**Four-axis SCARA robot arm for assembly cells**

**Who needs it and why**
- Builders of assembly and kitting cells buy such arms on yearly frame contracts and place several side by side on benches.
- Their own technicians keep the arms running for years.

**Volume and cost**
- 1,500 a year.
- Works cost of the arm, without controller: at most €5,500, with tooling paid back within two years.

**Work**
- Reach 550 mm, vertical stroke 180 mm, payload up to 6 kg.
- Steady downward push of 150 N at the tool.
- Tool and part inertia up to 0.1 kg m² about the vertical.
- Field from 180 mm to full reach, to 135° on each side of forward.
- Speed: 6 m/s in the plane at full reach, 1 m/s vertically, 2,000°/s about the tool axis.
- Repeatability in the plane: ±0.02 mm.
- The raised tool end clears fixtures 270 mm tall; lowered, it comes within 135 mm of the bench.

**Size and mass**
- Height at most 760 mm in any position.
- Bench space 200 mm wide and 260 mm deep, before cable plugs.
- Mass at most 30 kg, for two people to lift.

**What it connects to**
- Bench: four M8 bolts on a 150 mm square.
- Tools: 20 mm round shaft end, 30 mm free, with a passage of at least 12 mm.
- Controller: 200 V, 1,100 W of motor power, by one power and one signal cable.
- User lines to the outer arm: 15 and 9 wires on D-subs, two 6 mm and two 4 mm air lines.

**Environment, safety and service**
- Dry factory hall, 5 to 40 °C, ISO 10218-1.
- Stations stand close: nothing may trail outside the moving arm.
- The load must not sink when power fails.
- Axis positions survive two years unpowered, and the change of any battery.
- Any battery, and the wearing parts of the tool axes' drives, can be changed with the arm on its bench.

The designer's answer:

### What the brief asks of each axis

I divide the reach into 300 mm for the first arm and 250 mm for the second. Folded to 147.5°, they bring the tool to 161 mm from the shoulder: √(300² + 250² − 2 × 300 × 250 × cos 32.5°).

I allow about 10 kg for the second arm, centred some 0.41 m from the shoulder when stretched. With 6 kg at 0.55 m and the first arm, the shoulder carries about 83 N m of tilting moment. Inertia about its axis is roughly 4 kg m².

Payload and shaft weigh about 65 N. A 150 N push down on the work acts upward on the shaft, so it relieves the tilting moment.

A repeatability of ±0.02 mm at 550 mm is 7.5 seconds of arc. One minute of backlash, as in a planetary gear, would already cost 0.16 mm. Shoulder and elbow therefore get strain wave reducers.

### Where the vertical stroke goes

| Option | At the brief's limits | Verdict |
|---|---|---|
| Lift both arms on a column | About 22 kg moves; 216 W at 1 m/s for the weight alone, against 65 W for shaft and payload | Loses |
| Shaft at the nose, hollow motors in line round it | Two motors of some 60 mm, less 27 mm of pulleys saved, lengthen the shaft to 478 mm; height 777 mm | Loses: too tall |
| Shaft at the nose, separate screw beside it | Two Ø56 nuts side by side put 150 N on a 56 mm lever, 8.4 N m of tilt on a carriage | Loses |
| Ball screw spline with two turning nuts, motors beside it | One 385 mm shaft, height 684 mm | Chosen |

The length adds up from the tool: 30 mm free end, 10 mm collar, 9 mm clearance, 144.5 mm from the roll pulley to the buffer, 181.5 mm for the stroke and its margin, and a second 10 mm collar. The bore is 14 mm.

### Getting the lines through two joints

Motor, encoder, user, earth and air lines lie in a circle of 19.5 mm. Led round a reducer with a 115 mm flange, they would sweep a circle of 154 mm, against an arm 100 mm wide. I lead them through the axes instead.

Both reducers have a 29 mm bore. A stainless tube on the hub, 28 mm outside and 26 mm inside, keeps the loom off the fast shaft. Rounded 25 mm mouths hide its ends.

Clips on both sides of each joint take the pull. The shoulder twists 520 mm of free loom by 152°, or 292° a metre; the elbow twists 600 mm by 147.5°, or 246°. If only the lengths on the axes twisted, it would be 633 and 843°, against the wires' 900.

### Shoulder and elbow

The joints are alike, the elbow upside down, so they share hubs, housings, rotor hubs and covers. Each has a frameless 400 W motor of 1.27 N m and a ring encoder on the reducer's input.

| | Shoulder | Elbow |
|---|---|---|
| Ratio | 80 | 50 |
| Motor torque × ratio | 102 N m | 64 N m |
| Reducer, rated / peak | 63 / 137 N m | 39 / 98 N m |
| Joint speed | 420°/s | 720°/s |
| Motor speed | 5,600 rpm | 6,000 rpm |

The reducers set the limits, and the controller caps the current to suit. At peak, the stretched arm accelerates at about 137 / 4 = 34 rad/s², and reaches full speed in some 0.2 s.

Stop screws meet at 155° and 153.8°, beyond the working ranges of 152° and 147.5°. Spare holes allow a smaller field.

### Lift and roll in a narrow nose

The 200 W lift motor drives the screw nut by 30 and 50 teeth. With 0.64 N m, a 20 mm lead and a tenth lost, it gives 0.64 × 5/3 × 2π / 0.02 × 0.9 = 300 N. At the 800 N peak, the 9 mm belt pulls 107 N of its 180.

Roll needs about 15:1 to turn 0.1 kg m² with a 100 W motor. In one stage, a 16-tooth driver would need a follower about 227 mm across. Two stages, 16 to 68 and 20 to 70 teeth, give 14.9:1, with no pulley over 67 mm. The axis has 4.3 N m rated and 12 N m at peak. The last belt then pulls 12 / 0.0334 = 359 N, so it is 20 mm wide, for 400 N.

Both motors have brakes. With the screw nut held, the load would still screw the shaft down by turning it, with 65 × 0.02 / 2π = 0.21 N m. The roll brake holds 0.32 × 14.9 = 4.8 N m.

### Structure and covers at 1,500 a year

The cost aim and the payback keep dies for what gains most from them. The base is hollow and needs a core, and the frame is an open tub; both are sand cast on cheap patterns. The first arm is one extruded section; at its access window the stress is only about 4 MPa (83 N m over 20,900 mm³); trebled at a hole, it is 12 of some 69 MPa in fatigue. The covers' shapes and volume pay for moulds.

| Pieces | Material | Process and what it asks |
|---|---|---|
| Base, frame | Aluminium A356 | Sand cast with draft; seats milled |
| First arm | 6063-T6 | Extruded; hub faces milled parallel |
| Top, lower and access covers, end caps | ABS | Moulded, parted at the rim |
| Motor covers | PA6 V0 | Moulded, gated on a sunk flat |
| Shoulder ring, rotor hubs, motor housings, screw nut plate | 6061-T6 | Turned; seats true to each other |
| Hubs, stop collars | Steel C45 | Turned, nickel plated |
| Idler shaft | 42CrMo4 | Turned, keyseat milled |
| Cable tubes | Stainless 304 | Turned from drawn tube |
| Nut pulleys | 6061-T6 | Turned from toothed bar |
| Roll carrier | 6061-T6 | Milled; bearing seat and motor face in one set-up |
| Motor plates | Steel S235 | Laser cut, tapped |
| User panel, connector and bottom plates, bracket, socket plates | Steel DC01 | Laser cut; bracket bent |
| Hatch | Stainless 304 | Laser cut |
| Battery board | FR4 | Etched, soldered |

Reducers, motors, encoders, screw spline, belts, motor and idler pulleys, connectors and fittings are bought.

### Assembly and service

The shoulder is built as a unit, lowered into the base and screwed down; the first arm follows. The second arm is built up on its frame, without its top cover, and bolted on from below, through the first arm's window. Then the loom is threaded, its plugs one by one and the air tubes last.

Each roll belt is hung on its flanged driver, and its unflanged follower is pushed through the loop. Idler and roll motor share one sliding carrier, so tensioning the second belt leaves the first alone.

The battery board has two cell headers, so the new cell goes on before the old one comes off.

### Check against the brief

| Target | Verdict |
|---|---|
| Reach 550 mm, stroke 180 mm | Met: 300 + 250 mm; 181.5 mm from the raised position down to the buffer |
| Payload 6 kg, push 150 N | To be tested: the lift gives 300 N rated, but the reducers' tilt rating is to be confirmed |
| Inertia 0.1 kg m² | Met, at up to 120 rad/s² |
| Field 180 mm to full reach, ±135° | Met: 161 mm, ±152° |
| 6 m/s, 1 m/s, 2,000°/s | Met: 7.33 × 0.55 + 12.57 × 0.25 = 7.2 m/s; 1.1 m/s and 2,400°/s at 5,500 and 5,950 rpm, usual for such servo motors |
| Repeatability ±0.02 mm | To be tested |
| Tool end clears 270 mm, comes within 135 mm | Met: 299 and 119 mm |
| Height 760 mm | Met: 684 mm |
| Bench space 200 × 260 mm | Met: 180 × 232 mm |
| Mass 30 kg, for two people to lift | Met: 27 kg; a safe lift off the bench is missed until the prop named below exists |
| Bench, tool, controller and user connections | Met: M8 on 150 mm; 20 mm shaft, 30 mm free, 14 mm bore; 200 V, 1,100 W, two cables; 15 and 9 wires, two 6 mm and two 4 mm air lines |
| 5 to 40 °C, dry hall | To be tested, after working out the motors' heat under the covers |
| ISO 10218-1 | To be assessed with the controller: how far the unbraked joints coast, and whether the stop screws bear ½ × 4 × 7.33² = 107 J |
| Nothing trails outside | Met for the arm's own lines; the user's lines from the panel to the tool run outside, so a guide must be added or the buyer asked to allow them |
| Load held without power | Met: the lift brake bears 0.21 × 30/50 = 0.13 of its 1.3 N m, the roll brake 0.21 of 4.8 N m at the shaft |
| Positions kept for two years | 2.6 Ah / 0.1 mA = 3 years; to be tested, with the cell change |
| Battery and tool axes' wearing parts changed on the bench | To be tested; the lift belt needs the shaft drawn |
| Cost €5,500, tooling payback | Not costed; shared joints, sand castings and the extrusion serve it, but pieces and tools must be priced before release |

These weak spots stay open:
- The shoulder motor leaves through the base's floor, so the robot must come off its bench, which has to wait for the prop below.
- The elbow motor runs at its top speed, without margin. The controller must cap it lower: 6 m/s takes only 6 / 7.2 of both joints' speeds, here 5,000 rpm.
- Shoulder and elbow have no brakes and can be pushed when unpowered. Once unbolted, the robot tips if they swing out: the second arm's 10 kg, 0.32 m beyond the foot's edge, pull with 31 N m, against some 6 N m from the rest: the base's 11 kg hold with 10 N m, and the first arm's 6 kg, 0.06 m beyond the edge, take 4 off. Folded forward, the second arm still pulls with 10 × 9.81 × 0.117 = 11 N m, so folding alone doesn't keep the robot upright. Before release it needs a removable prop that locks both arms folded and carries them on the bench before the bolts are loosened. Still to be worked out are where it grips the arms clear of their plastic covers, where it stands among the fixtures, and how it stays on during the lift within the 3 kg left. The model still lacks this prop.
- The controller must keep the shaft out of a zone behind the base, still to be set outside the brief's ±135°.
- The idler's end screw has a short grip and relies on its locking patch. The shaft's thread should start deeper, for a longer screw.
- The loom's life in twist is unproven and needs an endurance test; the lives of reducers, screw and belts are to be calculated for the buyer's cycle.

design.py (build123d, millimetres) builds the pieces and their assembly, and ends with product, the parts list, where each made piece names the folder of its shop programs. Its other words: bodies: what moves as one, the first standing still; joins: how the copies of a body hold; joints: a tree, each at 0 in the pose drawn; couples: gears, screws, belts and cables; cables: drawn only; order: each copy with the way it comes from, and how far; show: about six seconds of the product at work; stands: false if it is held, hung or bolted down; mounted: what a wall, door or bench holds; yearly: how many are made in a year; spec: the ratings, loads, sizes and flows of such a product; drives: what moves each axis; tools: tool points with their payload; unit: two parts of one bought reducer or screw. Part 1 of 4:

FILE: design.py
"""Four-axis SCARA robot for table mounting: 550 mm reach, 180 mm stroke, 6 kg payload, harness inside the arms."""
import math
from functools import cache

from build123d import *


# ---- Axes. An arm's own x points outward along it; the base faces -y.
ARM_1, ARM_2, STROKE = 300, 250, 180
SHOULDER_RANGE, ELBOW_RANGE, ROLL_RANGE = 152, 147.5, 360
SHOULDER_STOPS, ELBOW_STOPS = (155, 105), (153.8, 125)  # where the stop screws meet; moved to the spare holes, they shrink the work area
SHOULDER_POSE, ELBOW_POSE = -69, 108
ROLL_POSE = -11 * 360 / 70
TIP_Z = 299  # shaft end above the table, fully raised

# ---- Metric screws: pitch, tap drill, clearance hole, socket head diameter, usual depth of a blind thread, key
PITCH = {3: 0.5, 4: 0.7, 5: 0.8, 6: 1, 8: 1.25}
CORE = {3: 2.5, 4: 3.3, 5: 4.2, 6: 5, 8: 6.8}
CLEAR = {3: 3.4, 4: 4.5, 5: 5.5, 6: 6.6, 8: 9}
HEAD = {3: 5.5, 4: 7, 5: 8.5, 6: 10, 8: 13}
THREAD = {3: 9, 4: 10, 5: 10, 6: 14, 8: 12.5}
KEY = {3: 2.5, 4: 3, 5: 4, 6: 5, 8: 6}
SLIP, WIDE_SLIP, NECK_SLIP = 0.02, 0.06, 0.1  # taken off a spigot's diameter
PRESS, GLUE = 0.02, 0.05  # interference of a bearing's seat; play of a seat that is bonded with retaining compound
LEAD_IN = 0.5
EDGE_BREAK, CAST_BREAK = 0.5, 1  # chamfers on the milled edges that a hand meets; the larger where the flank is as cast and scatters
COVE = 1.3  # inside radius between the walls of the small mouldings
SHEET = 2
DOWEL_D, DOWEL_L, DOWEL_DEPTH, DOWEL_PRESS, DOWEL_SLIP = 5, 12, 7, 4.98, 5.03

# ---- Base
FOOT_W, FOOT_H, FOOT_R, FOOT_EDGE, FOOT_FILLET = 180, 18, 15, 2.5, 4
FOOT_SEAT, FOOT_LAND, FOOT_LAND_R, FOOT_LAND_END_R = 16.5, 60.5, 7, 4  # milled lands under the bolts, and the radii in which they run out
FOOT_BOLTS, FOOT_HOLE = 150, 11  # four M8 x 30 hold-down bolts; the 12 mm that go into the bench are left off
FOOT_DOWEL_D, FOOT_DOWELS = 6, [(-55, -77), (55, -77)]  # H7 locating holes
COLUMN_R, COLUMN_H, COLUMN_EDGE, CAST_WALL, CAST_DRAFT = 79, 287, 2, 7, 1
NECK_D, NECK_Z = 128, 274  # seat of the shoulder ring
BOX_W, BOX_Y, BOX_H = 120, 118, 284  # connector box behind the column
BOX_WINDOW, BOX_WINDOW_Z, BOX_RIM, BOX_FLOOR = (88, 232), 146, 14, 22
HATCH_W, HATCH_H, HATCH_SEAT, HATCH_Y, HATCH_Z = 89, 92, 93, -64, 93
HATCH_SCREWS, HATCH_WINDOW, HATCH_WALL, HATCH_SLOPE, HATCH_CORNER = (79, 80), 64, 9, 10, 2.5
FLOOR_T, FLOOR_HOLE, FLOOR_SEAT, FLOOR_SINK, FLOOR_PCD = 15, 112, 138, 5, 124  # the shoulder motor comes out through the floor in its housing
BASE_EARTH = (0, FLOOR_PCD / 2)
PLATE_W, PLATE_H, PLATE_SCREWS = 114, 260, (102, 123)  # connector plate

# ---- First arm
ARM_Z, ARM_H, ARM_W, ARM_R, ARM_RIDGE = 316, 60, 100, 7, 2.5
ARM_OVERHANG, ARM_FLOOR, ARM_SIDE = 60, 8, 5
ARM_FLAT, ARM_WAIST = 30, 5  # half the flat floor and half the upright side of the hollow
CAP_T, CAP_WALL, CAP_EDGE, CAP_SEAT, CAP_THREAD = 9, 2.5, 4.5, 3, 10.5
CAP_SCREWS = [(-38, 20), (38, 20), (-36, -20), (36, -20)]
LID_X, LID_L, LID_W, LID_H, LID_R, LID_SCREWS, LID_SEAT = 9, 124, 82, 8, 12, (108, 67), 2.5
LID_THREAD, ACCESS_L, ACCESS_W, ACCESS_R = 7, 114, 62, 20  # window under the access cover
STOP_R = 70  # circle of the M8 stop screws
ARM_EARTH, ARM_CLIP_X = (54, 16), 54  # earth screw and harness clip under the shoulder's access cover

# ---- Shoulder and elbow are built alike, and measured along the axis from the first arm's face
HUB_D, HUB_T, HUB_PILOT, HUB_PILOT_L, HUB_SINK = 120, 13, 48, 7.5, 5.5
ARM_PCD, ARM_SCREW_ANGLES, ARM_DOWEL_ANGLE = 84, (0, 35, 145, 180, 215, 325), 162.5
RING_D, RING_PCD, RING_SINK, RING_DOWEL_ANGLE = 156, 141, 6.5, 112.5
RING_LOW, RING_HIGH = 13, ARM_Z - COLUMN_H
TUBE_D, TUBE_WALL, TUBE_LOW, TUBE_L, TUBE_PLAY = 28, 1, -2, 117, 0.4  # the cable tube, and its play a side in the motor cover
TUBE_SEAT_D, TUBE_SEAT_L, TUBE_PRESS = 27.7, 14, 0.03  # the hub's bore for the tube's turned end, and that end's interference
MOUTH_D, HUB_MOUTH_R, COVER_MOUTH_R = 25, 5, 8  # the rounded mouths that hide the tube's ends from the harness
# Hollow strain wave unit of size 25, with its own crossed roller bearing and seals
SHOULDER_RATIO, ELBOW_RATIO = 80, 50
OUTPUT_Z, OUTPUT_RISE, OUTPUT_D, OUTPUT_PCD, OUTPUT_RECESS, OUTPUT_THREAD = HUB_T + 1, 21, 76, 57, 40, 6
REDUCER_D, REDUCER_DEPTH, REDUCER_GAP, FLANGE_D, FLANGE_T, FLANGE_PCD = 90, 27.5, 0.45, 115, 9, 102  # the body is h7, and so is the input shaft's end
INPUT_D, INPUT_BORE, INPUT_L, INPUT_END_D, INPUT_PCD, INPUT_THREAD = 35, 29, 55.5, 42, 35.5, 4.5
FLANGE_SEAT, INPUT_END = OUTPUT_Z + OUTPUT_RISE, OUTPUT_Z - 1 + INPUT_L
FLANGE_ROOM_D, FLANGE_THREAD, CAGE_HIGH = 116, 12, 74  # of the ring or frame that holds the unit
# Frameless 400 W motor and ring encoder, on the unit's input shaft
STATOR_D, STATOR_BORE, STATOR_L, STATOR_RIM, STATOR_SEAT, WINDING_L = 85, 63, 13, 2.2, 90.5, 5.5
ROTOR_BORE, ROTOR_L, ROTOR_SEAT, AIR_GAP, ROTOR_HUB_WEB = 51, 17, 75.5, 0.6, 4
ENCODER_D, ENCODER_PCD, ENCODER_T, ENCODER_SEAT, ENCODER_RING_D, ENCODER_RING_BORE = 70, 64, 7, 103, 56, 50
HOUSING_D, HOUSING_SPIGOT, HOUSING_WEB, HOUSING_FOOT_D, HOUSING_FOOT_T = 94, 10, 5, 110, 6
LEAD_D, LEAD_R, LEAD_ANGLE, LEAD_LOW, LEAD_HOLE_D = 4, 39, -45, 94, 6  # the stator's lead, which leaves the end winding along the axis
BUSH_L, BUSH_FLANGE_D, BUSH_FLANGE_T, CHIMNEY_R = 12, 8, 1.5, 5.4  # its rubber bush
MOTOR_COVER_D, MOTOR_COVER_H, MOTOR_COVER_Z, MOTOR_COVER_PCD, MOTOR_COVER_WALL = 91, 13, 111, 80, 2
GATE_FLAT = 0.8  # depth of the flat on the motor cover, which keeps its gate's vestige clear of the housing
HOUSING_ANGLES, MOTOR_COVER_ANGLES = (45, 120, 240, 315), (0, 135, 225)  # uneven, so that each piece fits one way only
ENCODER_SOCKET_SPOT = (0, -29)


class Motor:
    """Catalogue sizes of a square-flanged AC servo motor. Its face lies on z = 0, the shaft points to -z, the sockets to +x."""

    def __init__(self, side, body_l, brake_l, encoder_l, pilot, pcd, angles, shaft_d, shaft_l):
        self.side, self.body_l, self.brake_l, self.encoder_l = side, body_l, brake_l, encoder_l
        self.pilot, self.pcd, self.angles, self.shaft_d, self.shaft_l = pilot, pcd, angles, shaft_d, shaft_l
        self.flange_t, self.pilot_l, self.collar_l = 6, 3, 4
        self.power_z, self.encoder_z = body_l - 7, body_l + brake_l + encoder_l / 2 - 2


LIFT_MOTOR = Motor(60, 46, 36, 24, 50, 70, (45, 135, 225, 315), 11, 28)  # 200 W
ROLL_MOTOR = Motor(40, 56, 30, 22, 30, 46, (45, 225), 8, 25)  # 100 W
SOCKET_H, PLUG_L, PLUG_W, PLUG_H = 4, 9, 14, 12
SNAP_FRONT, SNAP_REAR, SNAP_PLAY, SNAP_BARB = 6.5, 9, 0.2, 0.5  # snap-in sockets for 2 mm panels

# ---- Second arm, measured from the elbow axis and the lower rim of the top cover
ARM_2_Z = ARM_Z + ARM_H + OUTPUT_Z
REAR_X, REAR_R, NOSE_R = -26, 70, 52
SKIRT_H, SKIRT_DRAFT, LEDGE, COVER_DRAFT, COVER_WALL, ROOF_EDGE = 62, 1, 3.5, 2.2, 3, 9
ROOF = [(304, 30), (297, 64), (289, 96), (274, 129), (246, 158), (200, 184), (150, 204), (100, 219), (50, 228), (5, 231), (-38, 225), (-66, 210), (-85, 183), (-98, 145)]
TURRET_R, TURRET_Z, TURRET_BLEND, TURRET_EDGE, TURRET_BORE = 24, 192, 5, 1, 42
BAND_R, BAND_H = 23.8, 15  # the turret's top is set off by a fine step
SLEEVE_R, SLEEVE_Z = 22.8, 101
LAMP_X, LAMP_Z, LAMP_BOSS_R, LAMP_HOLE, LAMP_BLEND = 176, 200, 17, 16.2, 3
CHANNELS, CHANNEL_W, CHANNEL_DEPTH, CHANNEL_FLANK, CHANNEL_BLEND, CHANNEL_Z = (44, 208), 28, 9.3, 48, 6, 60
PANEL_X, PANEL_Z, PANEL_SLOPE, PAD_EDGE = 105, 220, 9, 1.5  # middle of the panel on the pad's face, and the rounding of the pad's edge
PAD_REAR, PAD_FRONT, PAD_W, PANEL_L, PANEL_W, PANEL_SCREWS, PANEL_WINDOW = 68, 57, 76, 106, 66, (92, 56), (84, 52)
TRAY_X, TRAY_R, TRAY_Z, SUMP_R, SUMP_Z, BOSS_R, BOSS_Z, TRAY_WALL, TRAY_EDGE = 87, 39, -12.5, 17, -25, 28.5, -41, 2.5, 3
TRAY_SCREWS, TRAY_SCREW_Z, BOSS_HOLE = [(126, -41), (126, 41), (253, -42), (253, 42)], -8.5, 44
SCALLOP_R, SCALLOP_DEPTH, DIMPLE_X, DIMPLE_R, DIMPLE_H, NOSE_RIB = 12, 1.8, 119, 4, 1.5, (2.4, 1.6)  # under the front screws; in the tray's floor; the rib's depth and width
SHELF_T, FRAME_DRAFT, FRAME_WALL, FRAME_BOSS_R = 6, 1.5, 5.5, 6.5
RIM_GAP, BOSS_GAP, LIP_GAP, RIM_H, OUTLINE_STOCK = 4.5, 5, 7.5, 7, 4  # its outline is milled so far inside the top cover's rim: at the shelf, the screw bosses and the lip above them
FRAME_H, FRAME_SEAT = CAGE_HIGH - OUTPUT_Z, FLANGE_SEAT - OUTPUT_Z
BELT_ROOM_Z, NUT_SEAT_Z, PAD_Z, DECK_Z, NUT_BOSS_Z = 10, 16, 17.5, 20, 28
NUT_ROOM_D, NUT_ROOM_DEPTH, CARRIER_PAD, PAD_R, ROLL_HOLE, IDLER_HOLE, BELT_WINDOW_Z = 73.2, 11, (151, 68), 8.5, 28, 70, 23

# ---- Ball screw spline and its belts
SHAFT_D, SHAFT_BORE, SHAFT_L, SHAFT_LEAD, SHAFT_PLAIN, BALL_D = 20, 14, 385, 20, 125, 3.2
COLLAR_D, COLLAR_T, COLLAR_Z, COLLAR_SLIT, COLLAR_SCREW_X, COLLAR_SEAT = 40, 10, 30, 1.5, 14, 5
COLLAR_HOLES = [(0, -15), (0, 15)]  # for the user's fittings
NUT_D, NUT_FLANGE_D, NUT_FLANGE_T, NUT_PCD, NUT_END_D, NUT_END_PCD, NUT_RECESS, NUT_BEARING_L, NUT_NECK_D = 56, 72, 6, 64, 42, 32, 25, 19, 36
SCREW_NUT_L, SCREW_NUT_END, SPLINE_NUT_L, SPLINE_NUT_END = 48, 11, 63, 44  # length, and how far the pulley's end lies below the seat
NUT_PLATE_D, NUT_PLATE_T, NUT_PLATE_FLAT, NUT_PLATE_PCD, NUT_PLATE_ANGLES = 89, 8, 39, 81, (60, 120, 240, 300)
BUFFER_Z, BUFFER = 39.5, (30, 40, 3)  # above the frame, on the nut plate's dome; bore, diameter, thickness
# 3GT belts: pitch, and how far the tooth's root and the belt's back lie from the pitch line
BELT_PITCH, BELT_LAND, BELT_BACK = 3, 0.38, 0.9
BELT_TOOTH = [(1.14, 0), (0.98, 0.06), (0.9, 0.21), (0.85, 0.44), (0.76, 0.65), (0, 1.14)]  # half the 3GT form, along and deep: root radius, flank and crest, three points to an arc
LIFT_TEETH, FIRST_TEETH, SECOND_TEETH = (30, 50, 100), (16, 68, 94), (20, 70, 95)  # driver, follower, belt
LIFT_BELT_Z, FIRST_BELT_Z, SECOND_BELT_Z, NARROW_BELT, WIDE_BELT = 43.5, 11, -6, 9, 20
PULLEY_FLANGE, PULLEY_PLAY, PULLEY_HUB_L, SET_SCREW_Z = 1.2, 1, 7.5, 10  # play: how much wider than its belt a pulley is
LIFT_PULLEY_T, LIFT_PULLEY_SINK = 13, 4.5
ROLL_PULLEY_HUB, ROLL_PULLEY_LOW, ROLL_PULLEY_SINK = 48, -42, 6
IDLER_D, IDLER_HEAD, IDLER_BEARING_OD, IDLER_BEARING_B = 10, (14, 1.5), 30, 14
IDLER_SEAT_D, IDLER_SCREW_FLANGE = 10.01, (11.8, 1)  # m6 under the bearing's turning ring; the end screw's flange (ISO 7380-2) reaches over the pinion's bore
IDLER_KEY_W, IDLER_KEY_L, IDLER_KEY_DEPTH, IDLER_KEYWAY = 3, 20, 1.8, 6.4  # DIN 6885 key
CIRCLIP_T, CIRCLIP_GROOVE, CIRCLIP_SLOT = 1.2, 31.4, 1.3  # DIN 472
CARRIER_X, CARRIER, CARRIER_T, CARRIER_H, CARRIER_LIP, CARRIER_BOSS_D = 142, (146, 66), 9, 18.5, 1, 37
CARRIER_SCREWS = [(76, -16), (208, -27.5), (208, 27.5), (76, 16)]  # behind the roll motor and ahead of the lift motor, where a straight key reaches them
MOTOR_PLATE_T, SLOT_TRAVEL, LIFT_TURN, ROLL_TURN = 5, 3, 270, 90  # the turns point each motor's sockets to free room
LIFT_PLATE, LIFT_PLATE_SCREWS = (62, 97), (44, 83)
ROLL_PLATE, ROLL_PLATE_SCREWS = (42, 66), (24, 52)
BRACKET_X, BRACKET_LEAN, BRACKET_FOOT_X, BRACKET_SCREW, BRACKET_W, BRACKET_NOTCH, BEND_R = 58.5, 4, 82, (74, 45), 102, 44, 2
# On the bracket's upright, across it and up along it from the frame
BRACKET_WAIST, NOTCH_H = [(BRACKET_W / 2, 14), (42, 60), (42, 152), (PANEL_W / 2, 159)], 12
BRACKET_WINDOW, BRACKET_WINDOW_AT, BRACKET_WINDOW_R = (44, 43), (10, 131.5), 8  # the harness's service loop swings in it
BRACKET_CLIP, BRACKET_EARTH, BRACKET_SOCKET, BRACKET_GROMMET = (35, 45), (-38, 30), (-27, 97), (-23, 70)
GROMMET_HOLE, GROMMET_BORE, GROMMET_D, STRIP_T, STRIP_LIP = 25, 19, 31, 1, 3  # an encoder plug passes the grommet; a strip lines the window

# ---- Fittings of the user panel, from its middle, and of the connector plate, seen from behind
PANEL_AIR = [(6, -5, 16), (6, 13, 2), (4, 19, 18), (4, 31, 7)]  # tube, x, y
PANEL_SUBS, PANEL_BUTTON = [(15, -16, -17), (9, 22, -17)], (-29, 12)  # pins, x, y
PLATE_AIR = [(6, -9, 72), (6, 9, 72), (4, -28, 72), (4, 28, 72)]
PLATE_SUBS, PLATE_SOCKETS = [(15, -17, 100), (9, 21, 100)], [(-26, -80), (26, -80)]
PLATE_EARTHS, PLATE_CLIP_Y, PLATE_POWER, PLATE_CELL, PLATE_BOARD = [(-34, -106), (34, -106), (-36, 44), (-36, 57)], 19, (-30, -2), (18, 52), (17, -27)
# D-sub shells E and A of IEC 60807-3: length and height of the socket's nose, of its rear shell, and of the cut-out for front mounting
SUB_NOSE, SUB_REAR, SUB_CUT = {9: (16.3, 7.9), 15: (24.6, 7.9)}, {9: (19.3, 10.7), 15: (27.5, 10.7)}, {9: (22.2, 13), 15: (30.5, 13)}
SUB_SCREWS, SUB_FLANK, SUB_R, SUB_CUT_R = {9: 25, 15: 33.3}, 10, 2.5, 2.1
AIR_THREAD, AIR_HEIGHT, SOCKET_D, SOCKET_SCREWS = {4: 10, 6: 12}, {4: 13, 6: 17}, 24, 26
SOCKET_PLATE, SOCKET_PLATE_SHIFT, SOCKET_PITCH, LINE_POST_L, POWER_POST_L, POST_THREAD = (76, 20), 3, 15, 30, 40, 8  # where the harness plugs in
BOARD_L, BOARD_W, BOARD_T, BOARD_R, BOARD_HOLES, STANDOFF_L = 52, 62, 1.6, 2, (44, 54), 10
BOARD_CELL_PLUGS, BOARD_SIGNAL_PLUG, BOARD_ENCODER_PLUGS = [(10, -25.5), (10, 25.5)], (19, 0), [(0, (k - 1.5) * 13) for k in range(4)]
CELL_D, CELL_L, CELL_CLIP_D, HARNESS_D = 14.5, 50, 14, 19  # cell and loom squeeze their clips' rubber by a sixth
CLIP_T, CLIP_LINER, CLIP_W, CLIP_REACH, CLIP_POST_L, CLIP_SPACER = 0.8, 1.5, 12, 6, 25, (4.3, 8, 15)
CLINCH_SHANK, STUD_D, STUD_L, LUG_T = {3: 4.2, 4: 7.1}, 4, 10, 0.8  # self-clinching nuts, standoffs and studs
CLINCH_HOLE = {3: 4.22, 4: 7.14}  # mounting holes of PEM types S and SO; a type FH stud takes a hole of its thread's size

UP = (Align.CENTER, Align.CENTER, Align.MIN)
DOWN = (Align.CENTER, Align.CENTER, Align.MAX)


def tan(degrees):
    return math.tan(math.radians(degrees))


def polar(r, degrees, x=0.0):
    return x + r * math.cos(math.radians(degrees)), r * math.sin(math.radians(degrees))


def bolt_circle(pcd, count, start=0.0, x=0.0):
    return [polar(pcd / 2, start + k * 360 / count, x) for k in range(count)]


def corners(size, x=0.0, y=0.0):
    return [(x + i * size[0] / 2, y + j * size[1] / 2) for i, j in ((-1, -1), (1, -1), (1, 1), (-1, 1))]


def pitch_r(teeth):
    return teeth * BELT_PITCH / (2 * math.pi)


def centres(teeth):
    """Distance between the axes at which a belt lies tight on its two pulleys."""
    small, large, distance = pitch_r(teeth[0]), pitch_r(teeth[1]), 70
    for _ in range(20):
        a = math.asin((large - small) / distance)
        distance = (teeth[2] * BELT_PITCH - math.pi * (small + large) - 2 * a * (large - small)) / (2 * math.cos(a))
    return distance


def half_width(x):
    """Half the width of the top cover's rim at x."""
    a = math.asin((REAR_R - NOSE_R) / (ARM_2 - REAR_X))
    return REAR_R / math.cos(a) - (x - REAR_X) * math.tan(a)


def stop_screws(stops):
    """For each stop, the two screws that the first arm's stop screw meets."""
    heads = 2 * math.degrees(math.asin(HEAD[8] / 2 / STOP_R))
    return [polar(STOP_R, side * (180 - stop - heads)) for stop in stops for side in (-1, 1)]


def clip_loop(d):
    """The middle of a P-clip's loop, beside and above its screw."""
    r = d / 2 + CLIP_LINER + CLIP_T
    return r + CLIP_REACH, r


LIFT_X, IDLER_X = ARM_2 - centres(LIFT_TEETH), ARM_2 - centres(SECOND_TEETH)
ROLL_X = IDLER_X - centres(FIRST_TEETH)
CLIP_X, CLIP_Z = clip_loop(HARNESS_D)
ARM_SCREWS, ARM_CLIP = [polar(ARM_PCD / 2, a) for a in ARM_SCREW_ANGLES], (ARM_CLIP_X, -CLIP_X)
ARM_DOWEL, RING_DOWEL = polar(ARM_PCD / 2, ARM_DOWEL_ANGLE), polar(RING_PCD / 2, RING_DOWEL_ANGLE)
OUTPUT_SCREWS, FLANGE_SCREWS, INPUT_SCREWS, ENCODER_SCREWS = bolt_circle(OUTPUT_PCD, 12), bolt_circle(FLANGE_PCD, 12), bolt_circle(INPUT_PCD, 6), bolt_circle(ENCODER_PCD, 3, 90)
HOUSING_SCREWS, MOTOR_COVER_SCREWS = [polar(FLANGE_PCD / 2, a) for a in HOUSING_ANGLES], [polar(MOTOR_COVER_PCD / 2, a) for a in MOTOR_COVER_ANGLES]
RING_SCREWS, LEAD_HOLE = bolt_circle(RING_PCD, 8), polar(LEAD_R, LEAD_ANGLE)
COVER_SCREWS = [(x, side * (half_width(x) - 8.6)) for x in CHANNELS for side in (-1, 1)]
LIFT_PLATE_SPOTS, ROLL_PLATE_SPOTS = corners(LIFT_PLATE_SCREWS, LIFT_X), corners(ROLL_PLATE_SCREWS, ROLL_X)
NUT_SCREWS, NUT_END_SCREWS = bolt_circle(NUT_PCD, 6, 30), bolt_circle(NUT_END_PCD, 6)
NUT_PLATE_SCREWS = [polar(NUT_PLATE_PCD / 2, a) for a in NUT_PLATE_ANGLES]
BRACKET_SCREWS = [(BRACKET_SCREW[0], side * BRACKET_SCREW[1]) for side in (-1, 1)]
PLATE_SCREW_SPOTS = [(i * PLATE_SCREWS[0] / 2, j * PLATE_SCREWS[1]) for j in (-1, 0, 1) for i in (-1, 1)]
HATCH_FACE = Plane((0, HATCH_Y, HATCH_Z), (1, 0, 0), (0, -1, 0))
PLATE_FACE = Plane((0, BOX_Y, BOX_WINDOW_Z), (-1, 0, 0), (0, 1, 0))
PAD_FACE = Plane(Pos(PANEL_X, 0, PANEL_Z) * Rot(0, PANEL_SLOPE, 0))


# ---- Features that many pieces share
def chamfered(points):
    """A closed outline; a point with a third number is cut off by a chamfer of that size."""
    out = []
    for before, point, after in zip(points[-1:] + points[:-1], points, points[1:] + points[:1]):
        if len(point) == 2:
            out.append(point)
            continue
        for other in (before, after):
            share = point[2] / math.dist(point[:2], other[:2])
            out.append((point[0] + (other[0] - point[0]) * share, point[1] + (other[1] - point[1]) * share))
    return out


def section(points):
    """The half section of a round piece, from (radius, z) points."""
    return Face(Wire.make_polygon([(r, 0, z) for r, z in chamfered(points)]))


def hull(x0, r0, x1, r1, z):
    """Two circles on the x axis and the tangents between them, at height z."""
    a = math.asin((r0 - r1) / (x1 - x0))
    rear, front = (x0 + r0 * math.sin(a), r0 * math.cos(a), z), (x1 + r1 * math.sin(a), r1 * math.cos(a), z)
    rear_2, front_2 = (rear[0], -rear[1], z), (front[0], -front[1], z)
    return Face(Wire([Edge.make_line(rear_2, front_2), Edge.make_three_point_arc(front_2, (x1 + r1, 0, z), front),
                      Edge.make_line(front, rear), Edge.make_three_point_arc(rear, (x0 - r0, 0, z), rear_2)]))


def rounded(length, width, radius, plane=Plane.XY):
    with BuildSketch(plane) as outline:
        RectangleRounded(length, width, radius)
    return outline.sketch.face()


def level(z, up=True):
    """The plane at height z, looking up or down, with x kept."""
    return Plane((0, 0, z), (1, 0, 0), (0, 0, 1 if up else -1))


def drill(plane, spots, d, depth):
    """Holes into the face that plane lies on."""
    with Locations(*[plane.location * Pos(x, y) for x, y in spots]):
        Cylinder(d / 2, depth, align=DOWN, mode=Mode.SUBTRACT)


def tap(plane, spots, d, depth=None):
    """Blind threads, drilled two pitches deeper."""
    depth = depth or THREAD[d]
    drill(plane, spots, d, depth)
    drill(plane, spots, CORE[d], depth + 2 * PITCH[d])


def ream(plane, spots, d, depth):
    """Blind dowel holes, drilled a little deeper."""
    drill(plane, spots, d, depth)
    drill(plane, spots, DOWEL_D - 0.2, depth + 1)


def round_edge(part, r, z):
    """The circular edge of radius r at the height z."""
    return part.edges().filter_by(GeomType.CIRCLE).filter_by_position(Axis.Z, z - 0.01, z + 0.01).sort_by(lambda edge: abs(edge.radius - r))[0]


def flipped(spots):
    """The same places, as a plane that looks down sees them."""
    return [(x, -y) for x, y in spots]


def posts(spots, r, low, high, draft):
    """Drafted round bosses of radius r at the height high, which grow toward low."""
    wide = r + abs(high - low) * tan(draft)
    planes = [Plane((x, y, low), z_dir=(0, 0, high - low)) for x, y in spots]
    return [Solid.make_cone(wide, r, abs(high - low), p) if draft else Solid.make_cylinder(r, abs(high - low), p) for p in planes]


# ---- Base: a sand casting, parted on its middle plane x = 0
def crowned(half, low, high, rear, front, radius):
    """A block that is drafted from x = 0 to x = +-half; low, high, rear and front hold at those two ends."""
    grow = half * tan(CAST_DRAFT)
    with BuildPart() as block:
        loft([rounded(rear - front + 2 * g, high - low + 2 * g, radius + g, Plane((x, (rear + front) / 2, (low + high) / 2), (0, 1, 0), (1, 0, 0)))
              for x, g in ((-half, 0), (0, grow), (half, 0))], ruled=True)
    return block.part


@cache
def base_outside(low=0, high=COLUMN_H, rear=BOX_Y):
    """The casting's skin, between its three machined faces."""
    with BuildPart() as skin:
        add(crowned(FOOT_W / 2 + 1, -20, FOOT_H, FOOT_W / 2 - 1, 1 - FOOT_W / 2, 3))
        extrude(rounded(FOOT_W, FOOT_W + 2, FOOT_R, level(-20)), amount=60, mode=Mode.INTERSECT)
        fillet([edge for edge in edges() if edge.center().Z > FOOT_H - 0.1 and abs(edge.center().X) > FOOT_W / 2 - FOOT_R], FOOT_EDGE)
        add(crowned(BOX_W / 2, -20, BOX_H - 1, BOX_Y + 20, 0, 5))
        with BuildSketch(Plane.XZ):  # the column, flared into the foot
            Polygon((0, -20), (COLUMN_R + 6, -20), (COLUMN_R + 6, FOOT_H - 1), (COLUMN_R, FOOT_H + 2), (COLUMN_R, high), (0, high), align=None)
            fillet(vertices().sort_by_distance((COLUMN_R, FOOT_H + 2, 0))[0], FOOT_FILLET)
        revolve(axis=Axis.Z)
        with Locations((0, rear - 150, low)):
            Box(300, 300, high - low, align=UP, mode=Mode.INTERSECT)
    return skin.part


@cache
def base_core(stock=0):
    """The hollow of column and box, with its four openings; stock narrows the neck that is bored."""
    inner, neck = COLUMN_R - CAST_WALL, NECK_D / 2 - stock
    with BuildPart() as core:
        revolve(section([(0, -30), (FLOOR_HOLE / 2, -30), (FLOOR_HOLE / 2, FLOOR_T), (inner, FLOOR_T, 5), (inner, NECK_Z - 12), (neck, NECK_Z + 1.5 * stock), (neck, COLUMN_H + 40), (0, COLUMN_H + 40)]), Axis.Z)
        extrude(rounded(2 * COLUMN_R, HATCH_H + 24, 5, HATCH_FACE.offset(-HATCH_WALL)), amount=30, mode=Mode.SUBTRACT)
        with BuildPart():
            with Locations((0, BOX_Y - BOX_RIM, BOX_FLOOR)):
                Box(BOX_W - 2 * CAST_WALL, BOX_Y - BOX_RIM - 20, BOX_H - CAST_WALL - BOX_FLOOR, align=(Align.CENTER, Align.MAX, Align.MIN))
            fillet(edges(), 4)
        extrude(rounded(*BOX_WINDOW, 8, PLATE_FACE.offset(-20)), amount=50)
        extrude(rounded(HATCH_WINDOW, HATCH_WINDOW, 8, HATCH_FACE.offset(-20)), amount=65)
    return core.part


def hatch_recess():
    """The cast flat in the column, with its sloping upper and lower ends; the hatch's seat is milled into it."""
    def outline(x):
        grow = abs(x) * tan(CAST_DRAFT)
        floor, half, rise = SHEET + 0.7 - grow, HATCH_SEAT / 2 - 0.7 + grow, 20 * tan(HATCH_SLOPE)
        points = [(floor, -half), (floor + 20, -half - rise), (floor + 20, half + rise), (floor, half)]
        return Face(Wire.make_polygon([(x, HATCH_Y - out, HATCH_Z + z) for out, z in points]))
    with BuildPart() as recess:
        loft([outline(x) for x in (-60, 0, 60)], ruled=True)
    return recess.part


def washer_land(x, y):
    """What is milled off the foot's corner for a bolt's washer; x and y are the middle of the cut."""
    with BuildPart() as cut:
        extrude(rounded(40, 20, FOOT_LAND_R, Plane((x, y, FOOT_SEAT + 10), (1, 0, 0), (0, 1, 0))), amount=20, both=True)
        fillet(faces().sort_by(lambda face: abs(face.center().Y))[0].edges(), FOOT_LAND_END_R)
    return cut.part


def base_faces():
    """The underside and the connector box's face, outlined in lines and arcs."""
    def plain(edge):
        start, middle, end = edge @ 0, edge @ 0.5, edge @ 1
        return Edge.make_line(start, end) if edge.length - (end - start).length < 1e-4 else Edge.make_three_point_arc(start, middle, end)
    skin = base_outside().faces()
    return [Face(Wire([plain(edge) for edge in face.outer_wire().order_edges()])) for face in (skin.sort_by(Axis.Z)[0], skin.sort_by(Axis.Y)[-1])]


def outline_chamfer(face, size):
    """What a chamfer takes off round a face's outline, with a margin outside it."""
    inward, wire = -face.normal_at(), face.outer_wire()
    with BuildPart() as ring:
        extrude(Face(wire.offset_2d(2 * size)), amount=2 * size, dir=inward)
        loft([Face(wire.offset_2d(grow, kind=Kind.INTERSECTION)).translate(inward * (size + grow)) for grow in (-size, size)], ruled=True, mode=Mode.SUBTRACT)
    return ring.part


def make_base():
    top, bottom = level(COLUMN_H), level(0, up=False)
    with BuildPart() as base:
        add(base_outside())
        add([outline_chamfer(face, CAST_BREAK) for face in base_faces()], mode=Mode.SUBTRACT)
        fillet(round_edge(base, COLUMN_R, COLUMN_H), COLUMN_EDGE)
        add(base_core(), mode=Mode.SUBTRACT)
        add(hatch_recess(), mode=Mode.SUBTRACT)
        with Locations(HATCH_FACE):
            Box(2 * COLUMN_R, HATCH_SEAT, 20, align=UP, mode=Mode.SUBTRACT)
        revolve(section([(0, COLUMN_H - 1), (NECK_D / 2, COLUMN_H - 1), (NECK_D / 2 + 1, COLUMN_H), (0, COLUMN_H)]), Axis.Z, mode=Mode.SUBTRACT)
        add([washer_land(x, y) for x, y in corners((2 * FOOT_LAND + 40, 2 * FOOT_LAND + 40))], mode=Mode.SUBTRACT)
        drill(bottom, corners((FOOT_BOLTS, FOOT_BOLTS)), FOOT_HOLE, 25)
        drill(bottom, flipped(FOOT_DOWELS), FOOT_DOWEL_D, 25)
        drill(bottom, [(0, 0)], FLOOR_SEAT, FLOOR_SINK)
        chamfer(round_edge(base, FLOOR_SEAT / 2, 0), EDGE_BREAK)
        drill(bottom, bolt_circle(FLOOR_PCD, 4, 45) + flipped([BASE_EARTH]), 4, FLOOR_T + 1)
        tap(top, [(y, x) for x, y in RING_SCREWS], 6)
        ream(top, [RING_DOWEL[::-1]], DOWEL_PRESS, DOWEL_DEPTH)
        drill(HATCH_FACE, corners(HATCH_SCREWS), 4, HATCH_WALL + 1)
        tap(PLATE_FACE, PLATE_SCREW_SPOTS, 4)
    return base.part


def make_hatch():
    with BuildPart() as hatch:
        with BuildSketch():
            Rectangle(HATCH_W, HATCH_H)
            chamfer(vertices(), HATCH_CORNER)
        extrude(amount=SHEET)
        drill(level(SHEET), corners(HATCH_SCREWS), CLEAR[4], SHEET)
    return hatch.part


def make_bottom_plate():
    with BuildPart() as plate:
        Cylinder(FLOOR_SEAT / 2 - 1, SHEET, align=UP)
        drill(level(SHEET), bolt_circle(FLOOR_PCD, 4, 45), CLEAR[4], SHEET)
    return plate.part


# ---- First arm: an extruded tube with moulded caps and access covers
def arm_outline(inset=0.0, plane=Plane.XY):
    w, h = ARM_W / 2 - inset, ARM_H / 2 - inset
    with BuildSketch(plane) as outline:
        Polygon((w - ARM_RIDGE, -h), (w, 0), (w - ARM_RIDGE, h), (ARM_RIDGE - w, h), (-w, 0), (ARM_RIDGE - w, -h), align=None)
        fillet([v for v in outline.vertices() if abs(v.Y) > 1], ARM_R - inset * 0.8)
    return outline.sketch.face()


def arm_hollow(plane=Plane.XY):
    w, h = ARM_W / 2 - ARM_SIDE, ARM_H / 2 - ARM_FLOOR
    half = [(ARM_FLAT, -h), (w, -ARM_WAIST), (w, ARM_WAIST), (ARM_FLAT, h)]
    with BuildSketch(plane) as outline:
        Polygon(*half, *[(-x, -y) for x, y in half], align=None)
        fillet(outline.vertices(), 3)
    return outline.sketch.face()


def arm_faces(way):
    """Hub face, window face and end face at the elbow's end (1) or the shoulder's (-1)."""
    return (Plane((way * ARM_1 / 2, 0, way * ARM_H / 2), (-way, 0, 0), (0, 0, way)), Plane((way * (ARM_1 / 2 - LID_X), 0, -way * ARM_H / 2), (1, 0, 0), (0, 0, -way)),
            Plane((way * (ARM_1 / 2 + ARM_OVERHANG), 0, 0), (0, way, 0), (way, 0, 0)))


def make_first_arm():
    """About its middle. Each end has its hub on one face and its access window on the other; both faces are milled flat and parallel."""
    half = ARM_1 / 2 + ARM_OVERHANG
    with BuildPart() as arm:
        extrude(arm_outline(plane=Plane.YZ), amount=half, both=True, dir=(1, 0, 0))
        extrude(arm_hollow(Plane.YZ), amount=half, both=True, dir=(1, 0, 0), mode=Mode.SUBTRACT)
        for hub, lid, end in map(arm_faces, (1, -1)):
            drill(hub, [(0, 0)], HUB_PILOT, ARM_FLOOR)
            with Locations(hub):
                Cone(HUB_PILOT / 2, HUB_PILOT / 2 + LEAD_IN, LEAD_IN, align=DOWN, mode=Mode.SUBTRACT)
            drill(hub, ARM_SCREWS, CLEAR[6], ARM_FLOOR)
            drill(hub, [ARM_DOWEL], DOWEL_SLIP, ARM_FLOOR)
            drill(hub, [(STOP_R, 0)], 8, ARM_FLOOR)
            extrude(rounded(ACCESS_L, ACCESS_W, ACCESS_R, lid), amount=-ARM_FLOOR - 3, mode=Mode.SUBTRACT)
            tap(lid, corners(LID_SCREWS), 3, LID_THREAD)
            tap(end, CAP_SCREWS, 4, CAP_THREAD)
        drill(arm_faces(-1)[0], [ARM_EARTH, ARM_CLIP], 4, ARM_FLOOR)
    return arm.part


def screw_wells(spots, d, seat, top):
    """Drafted counterbores down to the height seat, and the holes beneath them."""
    return posts(spots, HEAD[d] / 2 + 0.4, top + 1, seat, 1) + posts(spots, CLEAR[d] / 2, seat + 1, -1, 0)


@cache
def end_cap_outside():
    with BuildPart() as skin:
        extrude(arm_outline(), amount=CAP_T, taper=1)
        fillet(edges().group_by(Axis.Z)[-1], CAP_EDGE)
        add(screw_wells(CAP_SCREWS, 4, CAP_SEAT, CAP_T), mode=Mode.SUBTRACT)
    return skin.part


@cache
def end_cap_room():
    with BuildPart() as room:
        extrude(arm_outline(CAP_WALL), amount=CAP_T - CAP_WALL, taper=1)
        fillet(edges().group_by(Axis.Z)[-1], CAP_EDGE - CAP_WALL)
        add(posts(CAP_SCREWS, 5.6, CAP_T, -1, 1), mode=Mode.SUBTRACT)
    return room.part


def make_end_cap():
    with BuildPart() as cap:
        add(end_cap_outside())
        add(end_cap_room(), mode=Mode.SUBTRACT)
    return cap.part


def lid_outline(inset, z):
    return rounded(LID_L - 2 * inset, LID_W - 2 * inset, LID_R - inset, level(z))


@cache
def access_cover_outside():
    with BuildPart() as skin:
        loft([lid_outline(0, 0), lid_outline(0.04, 2), lid_outline(3.5, LID_H)], ruled=True)
        fillet(skin.edges().group_by(Axis.Z)[-1], 2.5)
        add(screw_wells(corners(LID_SCREWS), 3, LID_SEAT, LID_H), mode=Mode.SUBTRACT)
    return skin.part


@cache
def access_cover_room():
    with BuildPart() as room:
        loft([lid_outline(CAP_WALL, 0), lid_outline(CAP_WALL + 0.04, 1.4), lid_outline(CAP_WALL + 2.4, LID_H - CAP_WALL)], ruled=True)
        for x, y in corners(LID_SCREWS):
            extrude(rounded(20, 20, 5, Plane((x + math.copysign(5, x), y + math.copysign(5, y), LID_H))), amount=-LID_H - 1, taper=1, mode=Mode.SUBTRACT)
        fillet(edges() - edges().group_by(Axis.Z)[0], COVE)
    return room.part


def make_access_cover():
    with BuildPart() as cover:
        add(access_cover_outside())
        add(access_cover_room(), mode=Mode.SUBTRACT)
    return cover.part


# ---- Covers of the second arm
def plan(inset, z):
    return hull(REAR_X, REAR_R - inset, ARM_2, NOSE_R - inset, z)


def under_roof(wall):
    """The side view of all that lies at least wall under the roof."""
    line = Edge.make_spline([(x, 0, z) for x, z in ROOF])
    spots = [line.position_at(k / 24) + line.tangent_at(k / 24).cross(Vector(0, -1, 0)) * -wall for k in range(25)]
    roof = Edge.make_spline(spots) if wall else line
    first, last = roof.position_at(0), roof.position_at(1)
    ahead, behind = first - roof.tangent_at(0) * 40, last + roof.tangent_at(1) * 20
    rest = [last, behind, Vector(behind.X, 0, ahead.Z), ahead, first]
    return Face(Wire([roof] + [Edge.make_line(a, b) for a, b in zip(rest, rest[1:])]))


def channel(x, side, wall):
    """A shallow upright trough in the flank, down to the ledge of a cover screw."""
    toe, run = math.degrees(math.atan(half_width(0) - half_width(1))), 20 / tan(CHANNEL_FLANK)
    floor, sections = CHANNEL_W / 2 - CHANNEL_DEPTH / tan(CHANNEL_FLANK) + wall * tan(CHANNEL_FLANK / 2), []
    for z in (CHANNEL_Z - wall, 250):
        depth = LEDGE + CHANNEL_DEPTH + wall + (z - CHANNEL_Z) * tan(COVER_DRAFT - 0.7)
        with BuildSketch(Plane(Pos(x, side * half_width(x), z) * Rot(0, 0, 90 - side * (90 + toe)) * Pos(0, -depth))) as trough:
            Polygon((-floor, 0), (floor, 0), (floor + run, 20), (-floor - run, 20), align=None)
            fillet(vertices().group_by(Axis.Y)[0], 7 + wall)
        sections.append(trough.sketch.face().outer_wire())
    return Solid.make_loft(sections, ruled=True)


def top_cover_form(wall):
    """Skirt, hood, turret, lamp boss and panel pad as one solid, wall inside the outer skin."""
    skirt, low = SKIRT_H * tan(SKIRT_DRAFT), SKIRT_H - 8
    with BuildPart() as hood:
        loft([plan(LEDGE + wall + (z - SKIRT_H) * tan(COVER_DRAFT), z) for z in (10, 250)], ruled=True)
        extrude(Pos(0, -100) * under_roof(wall), amount=200, dir=(0, 1, 0), mode=Mode.INTERSECT)
        roof = max(hood.faces(), key=lambda f: f.center().Z)
        fillet(roof.edges(), ROOF_EDGE - wall)
        split(bisect_by=level(low))
    with BuildPart() as form:
        loft([plan(wall, 0), plan(wall + skirt, SKIRT_H - 2.5 - wall / 2), plan(wall + skirt + 0.9, SKIRT_H - 0.7 - wall / 2), plan(wall + LEDGE + 0.5, SKIRT_H + 0.2 - wall / 2)], ruled=True)
        add(hood.part)
        if wall:  # the turret stands open when the shaft is down: a sleeve carries it on to the screw nut, and keeps fingers and dirt from the belts
            add(posts([(ARM_2, 0)], SLEEVE_R, TURRET_Z, SLEEVE_Z, 1), mode=Mode.SUBTRACT)
            add(posts([(LAMP_X, 0)], LAMP_BOSS_R - wall, 165, LAMP_Z - wall, 3))
        else:
            add(posts([(ARM_2, 0)], TURRET_R, 100, TURRET_Z, 1.5))
            fillet(edges(Select.NEW), TURRET_BLEND)
            drill(level(TURRET_Z), [(ARM_2, 0)], 2 * TURRET_R + 4, BAND_H)
            add(posts([(ARM_2, 0)], BAND_R, TURRET_Z - BAND_H, TURRET_Z, 0.8))
            fillet(round_edge(form, BAND_R, TURRET_Z), TURRET_EDGE)
            add(posts([(LAMP_X, 0)], LAMP_BOSS_R - 10 * tan(3), 165, LAMP_Z + 10, 3))
            fillet(edges(Select.NEW), LAMP_BLEND)
            drill(level(LAMP_Z + 10), [(LAMP_X, 0)], 2 * (LAMP_BOSS_R + 2 * LAMP_BLEND), 10)
        with BuildPart():
            loft([rounded(PAD_REAR + PAD_FRONT - 2 * wall + 2 * grow, PAD_W - 2 * wall + 2 * grow, 6 - wall + grow, Plane(Pos(0, 0, -drop) * PAD_FACE.location * Pos((PAD_FRONT - PAD_REAR) / 2, 0, -wall)))
                  for drop, grow in ((30, 1.5), (0, 0))], ruled=True)
            if not wall:
                fillet(faces().sort_by(Axis(PAD_FACE.origin, PAD_FACE.z_dir))[-1].edges(), PAD_EDGE)
        add([channel(x, side, wall) for x in CHANNELS for side in (-1, 1)], mode=Mode.SUBTRACT)
        fillet([edge for edge in edges(Select.NEW) if edge.length > 50], CHANNEL_BLEND - wall)
    return form.part


@cache
def top_cover_outside():
    with BuildPart() as skin:
        add(top_cover_form(0))
        add(posts([(ARM_2, 0)], TURRET_BORE / 2, TURRET_Z + 1, SLEEVE_Z - 1, 0.6), mode=Mode.SUBTRACT)
        add(posts([(LAMP_X, 0)], LAMP_HOLE / 2, LAMP_Z + 1, LAMP_Z - COVER_WALL - 1, 1), mode=Mode.SUBTRACT)
        add(posts(COVER_SCREWS, CLEAR[4] / 2, CHANNEL_Z + 1, CHANNEL_Z - COVER_WALL - 1, 1), mode=Mode.SUBTRACT)
        add(posts([tuple(PAD_FACE.offset(-1.5).from_local_coords(spot))[:2] for spot in corners(PANEL_SCREWS)], 2.1, PANEL_Z + 12, PANEL_Z - 14, 0.5), mode=Mode.SUBTRACT)
        loft([rounded(PANEL_WINDOW[0] + grow, PANEL_WINDOW[1] + grow, 4, Plane(Pos(0, 0, rise) * PAD_FACE.location)) for rise, grow in ((-5, 0), (1, 0.4))], ruled=True, mode=Mode.SUBTRACT)
    return skin.part


@cache
def top_cover_room():
    return top_cover_form(COVER_WALL)


def make_top_cover():
    with BuildPart() as cover:
        add(top_cover_outside())
        add(top_cover_room(), mode=Mode.SUBTRACT)
    return cover.part


def lower_cover_form(wall):
    """A tray under the first roll belt, a sump under the second, and the boss round the shaft."""
    rear, scallops = TRAY_X + TRAY_R - 2, [(x, math.copysign(TRAY_R - SCALLOP_DEPTH + SCALLOP_R, y)) for x, y in TRAY_SCREWS[2:]]
    with BuildPart() as form:
        loft([hull(rear, TRAY_R - 2 - wall - inset, ARM_2, TRAY_R - wall - inset, z) for z, inset in ((0, 0), (TRAY_Z + wall, 0.25))], ruled=True)
        fillet(edges().group_by(Axis.Z)[0], TRAY_EDGE - wall)
        with BuildPart():
            loft([hull(IDLER_X, SUMP_R - wall - inset, ARM_2, TRAY_R - 1 - wall - inset, z) for z, inset in ((-6, -0.4), (SUMP_Z + 7 + wall / 2, 0.2), (SUMP_Z + wall, 6.5 - wall * 0.6))], ruled=True)
            fillet(edges().filter_by(Plane.XY).filter_by_position(Axis.Z, SUMP_Z - 1, TRAY_Z), TRAY_EDGE - wall)
        fillet(edges(Select.NEW), COVE + wall)
        add(posts(scallops, SCALLOP_R + 0.8 * wall, SUMP_Z, TRAY_SCREW_Z + wall, 1), mode=Mode.SUBTRACT)
        add(posts([(DIMPLE_X, 0)], DIMPLE_R - wall / 4, TRAY_Z + wall + 0.5, TRAY_Z + wall - DIMPLE_H, 60))
        if wall:
            add(posts([(ARM_2, 0)], BOSS_R - wall - 0.5, SUMP_Z + 5, BOSS_Z + wall, 1) + posts([(ARM_2, 0)], BOSS_HOLE / 2, SUMP_Z + 5, BOSS_Z - 1, 1))
            fillet(round_edge(form, BOSS_R - wall, BOSS_Z + wall), COVE)
        else:
            add(posts([(ARM_2, 0)], BOSS_R - 0.3, SUMP_Z + 1, BOSS_Z, 1) + posts([(ARM_2, 0)], BOSS_R + 1.8, SUMP_Z + 1, SUMP_Z - 2, 1))
            fillet([round_edge(form, BOSS_R, BOSS_Z), round_edge(form, BOSS_R + 1.8, SUMP_Z - 2)], 1)
    return form.part


@cache
def lower_cover_outside():
    with BuildPart() as skin:
        add(lower_cover_form(0))
        add(posts(TRAY_SCREWS, 5, 0, TRAY_SCREW_Z, 1))
        extrude(rounded(*NOSE_RIB, 0.6, Plane((ARM_2 + TRAY_R - 0.2 - NOSE_RIB[0] / 2, 0, TRAY_SCREW_Z))), amount=SUMP_Z + 7 - TRAY_SCREW_Z, taper=1)
        add(posts(TRAY_SCREWS, HEAD[3] / 2 + 0.4, SUMP_Z, -LID_SEAT, 1) + posts(TRAY_SCREWS, CLEAR[3] / 2, -LID_SEAT - 1, 1, 0), mode=Mode.SUBTRACT)
    return skin.part


@cache
def lower_cover_room():
    return lower_cover_form(TRAY_WALL)


def make_lower_cover():
    with BuildPart() as cover:
        add(lower_cover_outside())
        add(lower_cover_room(), mode=Mode.SUBTRACT)
    return cover.part

# ---- Shoulder and elbow. Each piece lies where it does in the joint: z runs from the first arm's face toward the motor.
def hub_profile():
    pilot, register, seat, relief, land = (HUB_PILOT - SLIP) / 2, (OUTPUT_RECESS - SLIP) / 2, TUBE_SEAT_D / 2, INPUT_D / 2 + 0.75, OUTPUT_D / 2 - 1
    return [(MOUTH_D / 2, -HUB_PILOT_L), (pilot, -HUB_PILOT_L, LEAD_IN), (pilot, 0), (HUB_D / 2, 0, LEAD_IN), (HUB_D / 2, HUB_T, LEAD_IN), (land, HUB_T), (land, OUTPUT_Z),
            (register, OUTPUT_Z), (register, OUTPUT_Z + 0.9, 0.1), (relief, OUTPUT_Z + 0.9), (relief, TUBE_LOW + TUBE_SEAT_L), (seat, TUBE_LOW + TUBE_SEAT_L, LEAD_IN), (seat, TUBE_LOW), (MOUTH_D / 2, TUBE_LOW)]


def make_hub():
    """Joins the reducer's output flange to the first arm, and carries the cable tube."""
    face = level(0, up=False)
    with BuildPart() as hub:
        revolve(section(hub_profile()), Axis.Z)
        fillet(round_edge(hub, MOUTH_D / 2, -HUB_PILOT_L), HUB_MOUTH_R)
        drill(face, OUTPUT_SCREWS, CLEAR[4], OUTPUT_Z)
        drill(face, OUTPUT_SCREWS, HEAD[4] + 0.5, HUB_SINK)
        drill(face, ARM_SCREWS, 6, HUB_T)
        ream(face, flipped([ARM_DOWEL]), DOWEL_PRESS, DOWEL_DEPTH)
    return hub.part


def cable_tube_profile():
    r, bore, seat, step, top = TUBE_D / 2, TUBE_D / 2 - TUBE_WALL, (TUBE_SEAT_D + TUBE_PRESS) / 2, TUBE_LOW + TUBE_SEAT_L + 0.5, TUBE_LOW + TUBE_L
    return [(bore, TUBE_LOW), (seat, TUBE_LOW, 0.3), (seat, step), (r, step + 0.3), (r, top, 0.3), (bore, top)]


def make_cable_tube():
    """Keeps the harness from the spinning input shaft and rotor. Its turned and faced end is pressed home in the hub, so that it stands true to the axis."""
    with BuildPart() as tube:
        revolve(section(cable_tube_profile()), Axis.Z)
    return tube.part


def shoulder_ring_profile():
    neck, skirt = (NECK_D - NECK_SLIP) / 2, HOUSING_FOOT_D / 2 + 1
    return [(HUB_D / 2 + 1, RING_LOW, 0.3), (RING_D / 2, RING_LOW, 1), (RING_D / 2, RING_HIGH, LEAD_IN), (neck, RING_HIGH), (neck, RING_HIGH + 8), (skirt, RING_HIGH + 20), (skirt, CAGE_HIGH, LEAD_IN),
            (REDUCER_D / 2, CAGE_HIGH, LEAD_IN), (REDUCER_D / 2, FLANGE_SEAT, LEAD_IN), (FLANGE_ROOM_D / 2, FLANGE_SEAT), (FLANGE_ROOM_D / 2, OUTPUT_Z, LEAD_IN), (HUB_D / 2 + 1, OUTPUT_Z)]


def make_shoulder_ring():
    """One bore centres the reducer from above and the motor housing from below."""
    top = level(RING_LOW, up=False)
    with BuildPart() as ring:
        revolve(section(shoulder_ring_profile()), Axis.Z)
        drill(top, RING_SCREWS, CLEAR[6], RING_HIGH - RING_LOW)
        drill(top, RING_SCREWS, HEAD[6] + 0.5, RING_SINK)
        drill(top, stop_screws(SHOULDER_STOPS), 8, RING_HIGH - RING_LOW)
        tap(level(FLANGE_SEAT, up=False), FLANGE_SCREWS, 4, FLANGE_THREAD)
        tap(level(CAGE_HIGH), HOUSING_SCREWS, 4)
        drill(top, flipped([RING_DOWEL]), DOWEL_SLIP, RING_HIGH - RING_LOW)
    return ring.part


def rotor_hub_profile():
    low, web, top = INPUT_END - 3.5, INPUT_END + ROTOR_HUB_WEB, ENCODER_SEAT + ENCODER_T
    flange, rotor, ring, hollow, bore = ROTOR_BORE / 2 + 2.5, (ROTOR_BORE - GLUE) / 2, (ENCODER_RING_BORE - GLUE) / 2, (INPUT_PCD + HEAD[3]) / 2 + 1, INPUT_BORE / 2 + 0.25
    return [(INPUT_END_D / 2, low, LEAD_IN), (flange, low, LEAD_IN), (flange, ROTOR_SEAT), (rotor, ROTOR_SEAT), (rotor, ENCODER_SEAT), (ring, ENCODER_SEAT), (ring, top, LEAD_IN),
            (hollow, top, LEAD_IN), (hollow, web), (bore, web), (bore, INPUT_END), (INPUT_END_D / 2, INPUT_END)]


def make_rotor_hub():
    """Screwed to the reducer's input shaft, whose bearings carry it, with the rotor and the encoder's ring bonded on."""
    with BuildPart() as hub:
        revolve(section(rotor_hub_profile()), Axis.Z)
        drill(level(INPUT_END + ROTOR_HUB_WEB), INPUT_SCREWS, CLEAR[3], ROTOR_HUB_WEB)
    return hub.part


def motor_housing_profile():
    spigot, stator, rim, hole, recess = (REDUCER_D - WIDE_SLIP) / 2, (STATOR_D + GLUE) / 2, STATOR_D / 2 - 1.5, ENCODER_RING_D / 2 + 1, MOTOR_COVER_D / 2 + 0.2
    low, foot, web, top = CAGE_HIGH - HOUSING_SPIGOT, CAGE_HIGH + HOUSING_FOOT_T, ENCODER_SEAT - HOUSING_WEB, MOTOR_COVER_Z + 2
    return [(stator, low, LEAD_IN), (spigot, low, LEAD_IN), (spigot, CAGE_HIGH), (HOUSING_FOOT_D / 2, CAGE_HIGH, LEAD_IN), (HOUSING_FOOT_D / 2, foot, LEAD_IN), (HOUSING_D / 2, foot), (HOUSING_D / 2, top, 0.3),
            (recess, top, 0.3), (recess, MOTOR_COVER_Z), (ENCODER_D / 2, MOTOR_COVER_Z, LEAD_IN), (ENCODER_D / 2, ENCODER_SEAT), (hole, ENCODER_SEAT), (hole, web), (rim, web), (rim, STATOR_SEAT), (stator, STATOR_SEAT)]


def make_motor_housing():
    """The stator is bonded in from one end, and the encoder screwed in from the other."""
    with BuildPart() as housing:
        revolve(section(motor_housing_profile()), Axis.Z)
        drill(level(CAGE_HIGH + HOUSING_FOOT_T), HOUSING_SCREWS, CLEAR[4], HOUSING_FOOT_T)
        drill(level(ENCODER_SEAT), ENCODER_SCREWS, 3, HOUSING_WEB)
        drill(level(MOTOR_COVER_Z), [LEAD_HOLE], LEAD_HOLE_D, MOTOR_COVER_Z - LEAD_LOW)
        with Locations((*LEAD_HOLE, MOTOR_COVER_Z)):
            Cone(LEAD_HOLE_D / 2, LEAD_HOLE_D / 2 + 0.3, 0.3, align=DOWN, mode=Mode.SUBTRACT)
        tap(level(MOTOR_COVER_Z), MOTOR_COVER_SCREWS, 3, LID_THREAD)
    return housing.part


TUBE_STOP = TUBE_LOW + TUBE_L + 0.5 - MOTOR_COVER_Z  # how deep the cable tube's socket goes into the motor cover


def gate_flat(r):
    """The drafted plane that flattens a wall of radius r where the motor cover is gated; it looks inward."""
    return Plane((GATE_FLAT - r, 0, 0), z_dir=(1, 0, -tan(1)))


@cache
def motor_cover_outside():
    with BuildPart() as skin:
        add(posts([(0, 0)], MOTOR_COVER_D / 2 - MOTOR_COVER_H * tan(1), 0, MOTOR_COVER_H, 1))
        fillet(round_edge(skin, MOTOR_COVER_D / 2, MOTOR_COVER_H), 3)
        split(bisect_by=gate_flat(MOTOR_COVER_D / 2))
        drill(level(MOTOR_COVER_H), [(0, 0)], MOUTH_D, MOTOR_COVER_H - TUBE_STOP)
        fillet(round_edge(skin, MOUTH_D / 2, MOTOR_COVER_H), COVER_MOUTH_R)
        add(screw_wells(MOTOR_COVER_SCREWS, 3, LID_SEAT, MOTOR_COVER_H), mode=Mode.SUBTRACT)
        with Locations((*ENCODER_SOCKET_SPOT, MOTOR_COVER_H)):
            Box(PLUG_W + 1, PLUG_H + 1, MOTOR_COVER_WALL, align=DOWN, mode=Mode.SUBTRACT)
        bore = LEAD_HOLE_D / 2
        revolve(Pos(*LEAD_HOLE) * section([(0, 1), (bore - 0.2, 1), (bore, MOTOR_COVER_H - 1), (bore + 0.8, MOTOR_COVER_H), (0, MOTOR_COVER_H)]), Axis((*LEAD_HOLE, 0), (0, 0, 1)), mode=Mode.SUBTRACT)
    return skin.part


@cache
def motor_cover_room():
    roof, socket = MOTOR_COVER_H - MOTOR_COVER_WALL, TUBE_D / 2 + TUBE_PLAY
    sleeve, wall = socket + 1.5, MOTOR_COVER_D / 2 - MOTOR_COVER_WALL
    with BuildPart() as room:
        revolve(section([(sleeve, 0), (wall, 0), (wall - roof * tan(1), roof), (sleeve + roof * tan(0.6), roof)]), Axis.Z)
        fillet(round_edge(room, sleeve, roof), 5)
        fillet(round_edge(room, wall, roof), 1)
        split(bisect_by=gate_flat(wall))
        add(posts(MOTOR_COVER_SCREWS, HEAD[3] / 2 + 2.2, MOTOR_COVER_H, -1, 1), mode=Mode.SUBTRACT)
        add(posts([LEAD_HOLE], CHIMNEY_R, MOTOR_COVER_H, BUSH_FLANGE_T, 1), mode=Mode.SUBTRACT)
        revolve(section([(0, 0), (socket + 0.6, 0), (socket + 0.05, 1), (socket, TUBE_STOP), (0, TUBE_STOP)]), Axis.Z)
    return room.part


def make_motor_cover():
    """Closes the encoder, steadies the cable tube's free end, and lets the harness out over a rounded mouth; z = 0 is its rim.
    Its chimney holds the lead bush down, and walls the stator's lead off from the encoder's ring and screws."""
    with BuildPart() as cover:
        add(motor_cover_outside())
        add(motor_cover_room(), mode=Mode.SUBTRACT)
    return cover.part


# ---- Frame of the second arm: a sand-cast tub, drawn upward from its machined underside
def tub_outline(inset, z):
    inset += z * tan(FRAME_DRAFT)
    return hull(0, 59.3 - inset, ARM_2, NOSE_R - 5.5 - inset, z)


def belt_room_outline(z):
    inset = z * tan(2)
    return hull(TRAY_X + TRAY_R - 2, TRAY_R - 5 - inset, ARM_2, TRAY_R - 1.5 - inset, z)


def belt_room(stock):
    with BuildPart() as room:
        loft([belt_room_outline(z) for z in (-stock, BELT_ROOM_Z)], ruled=True)
        fillet(room.edges().group_by(Axis.Z)[-1], 2)
    return room.part
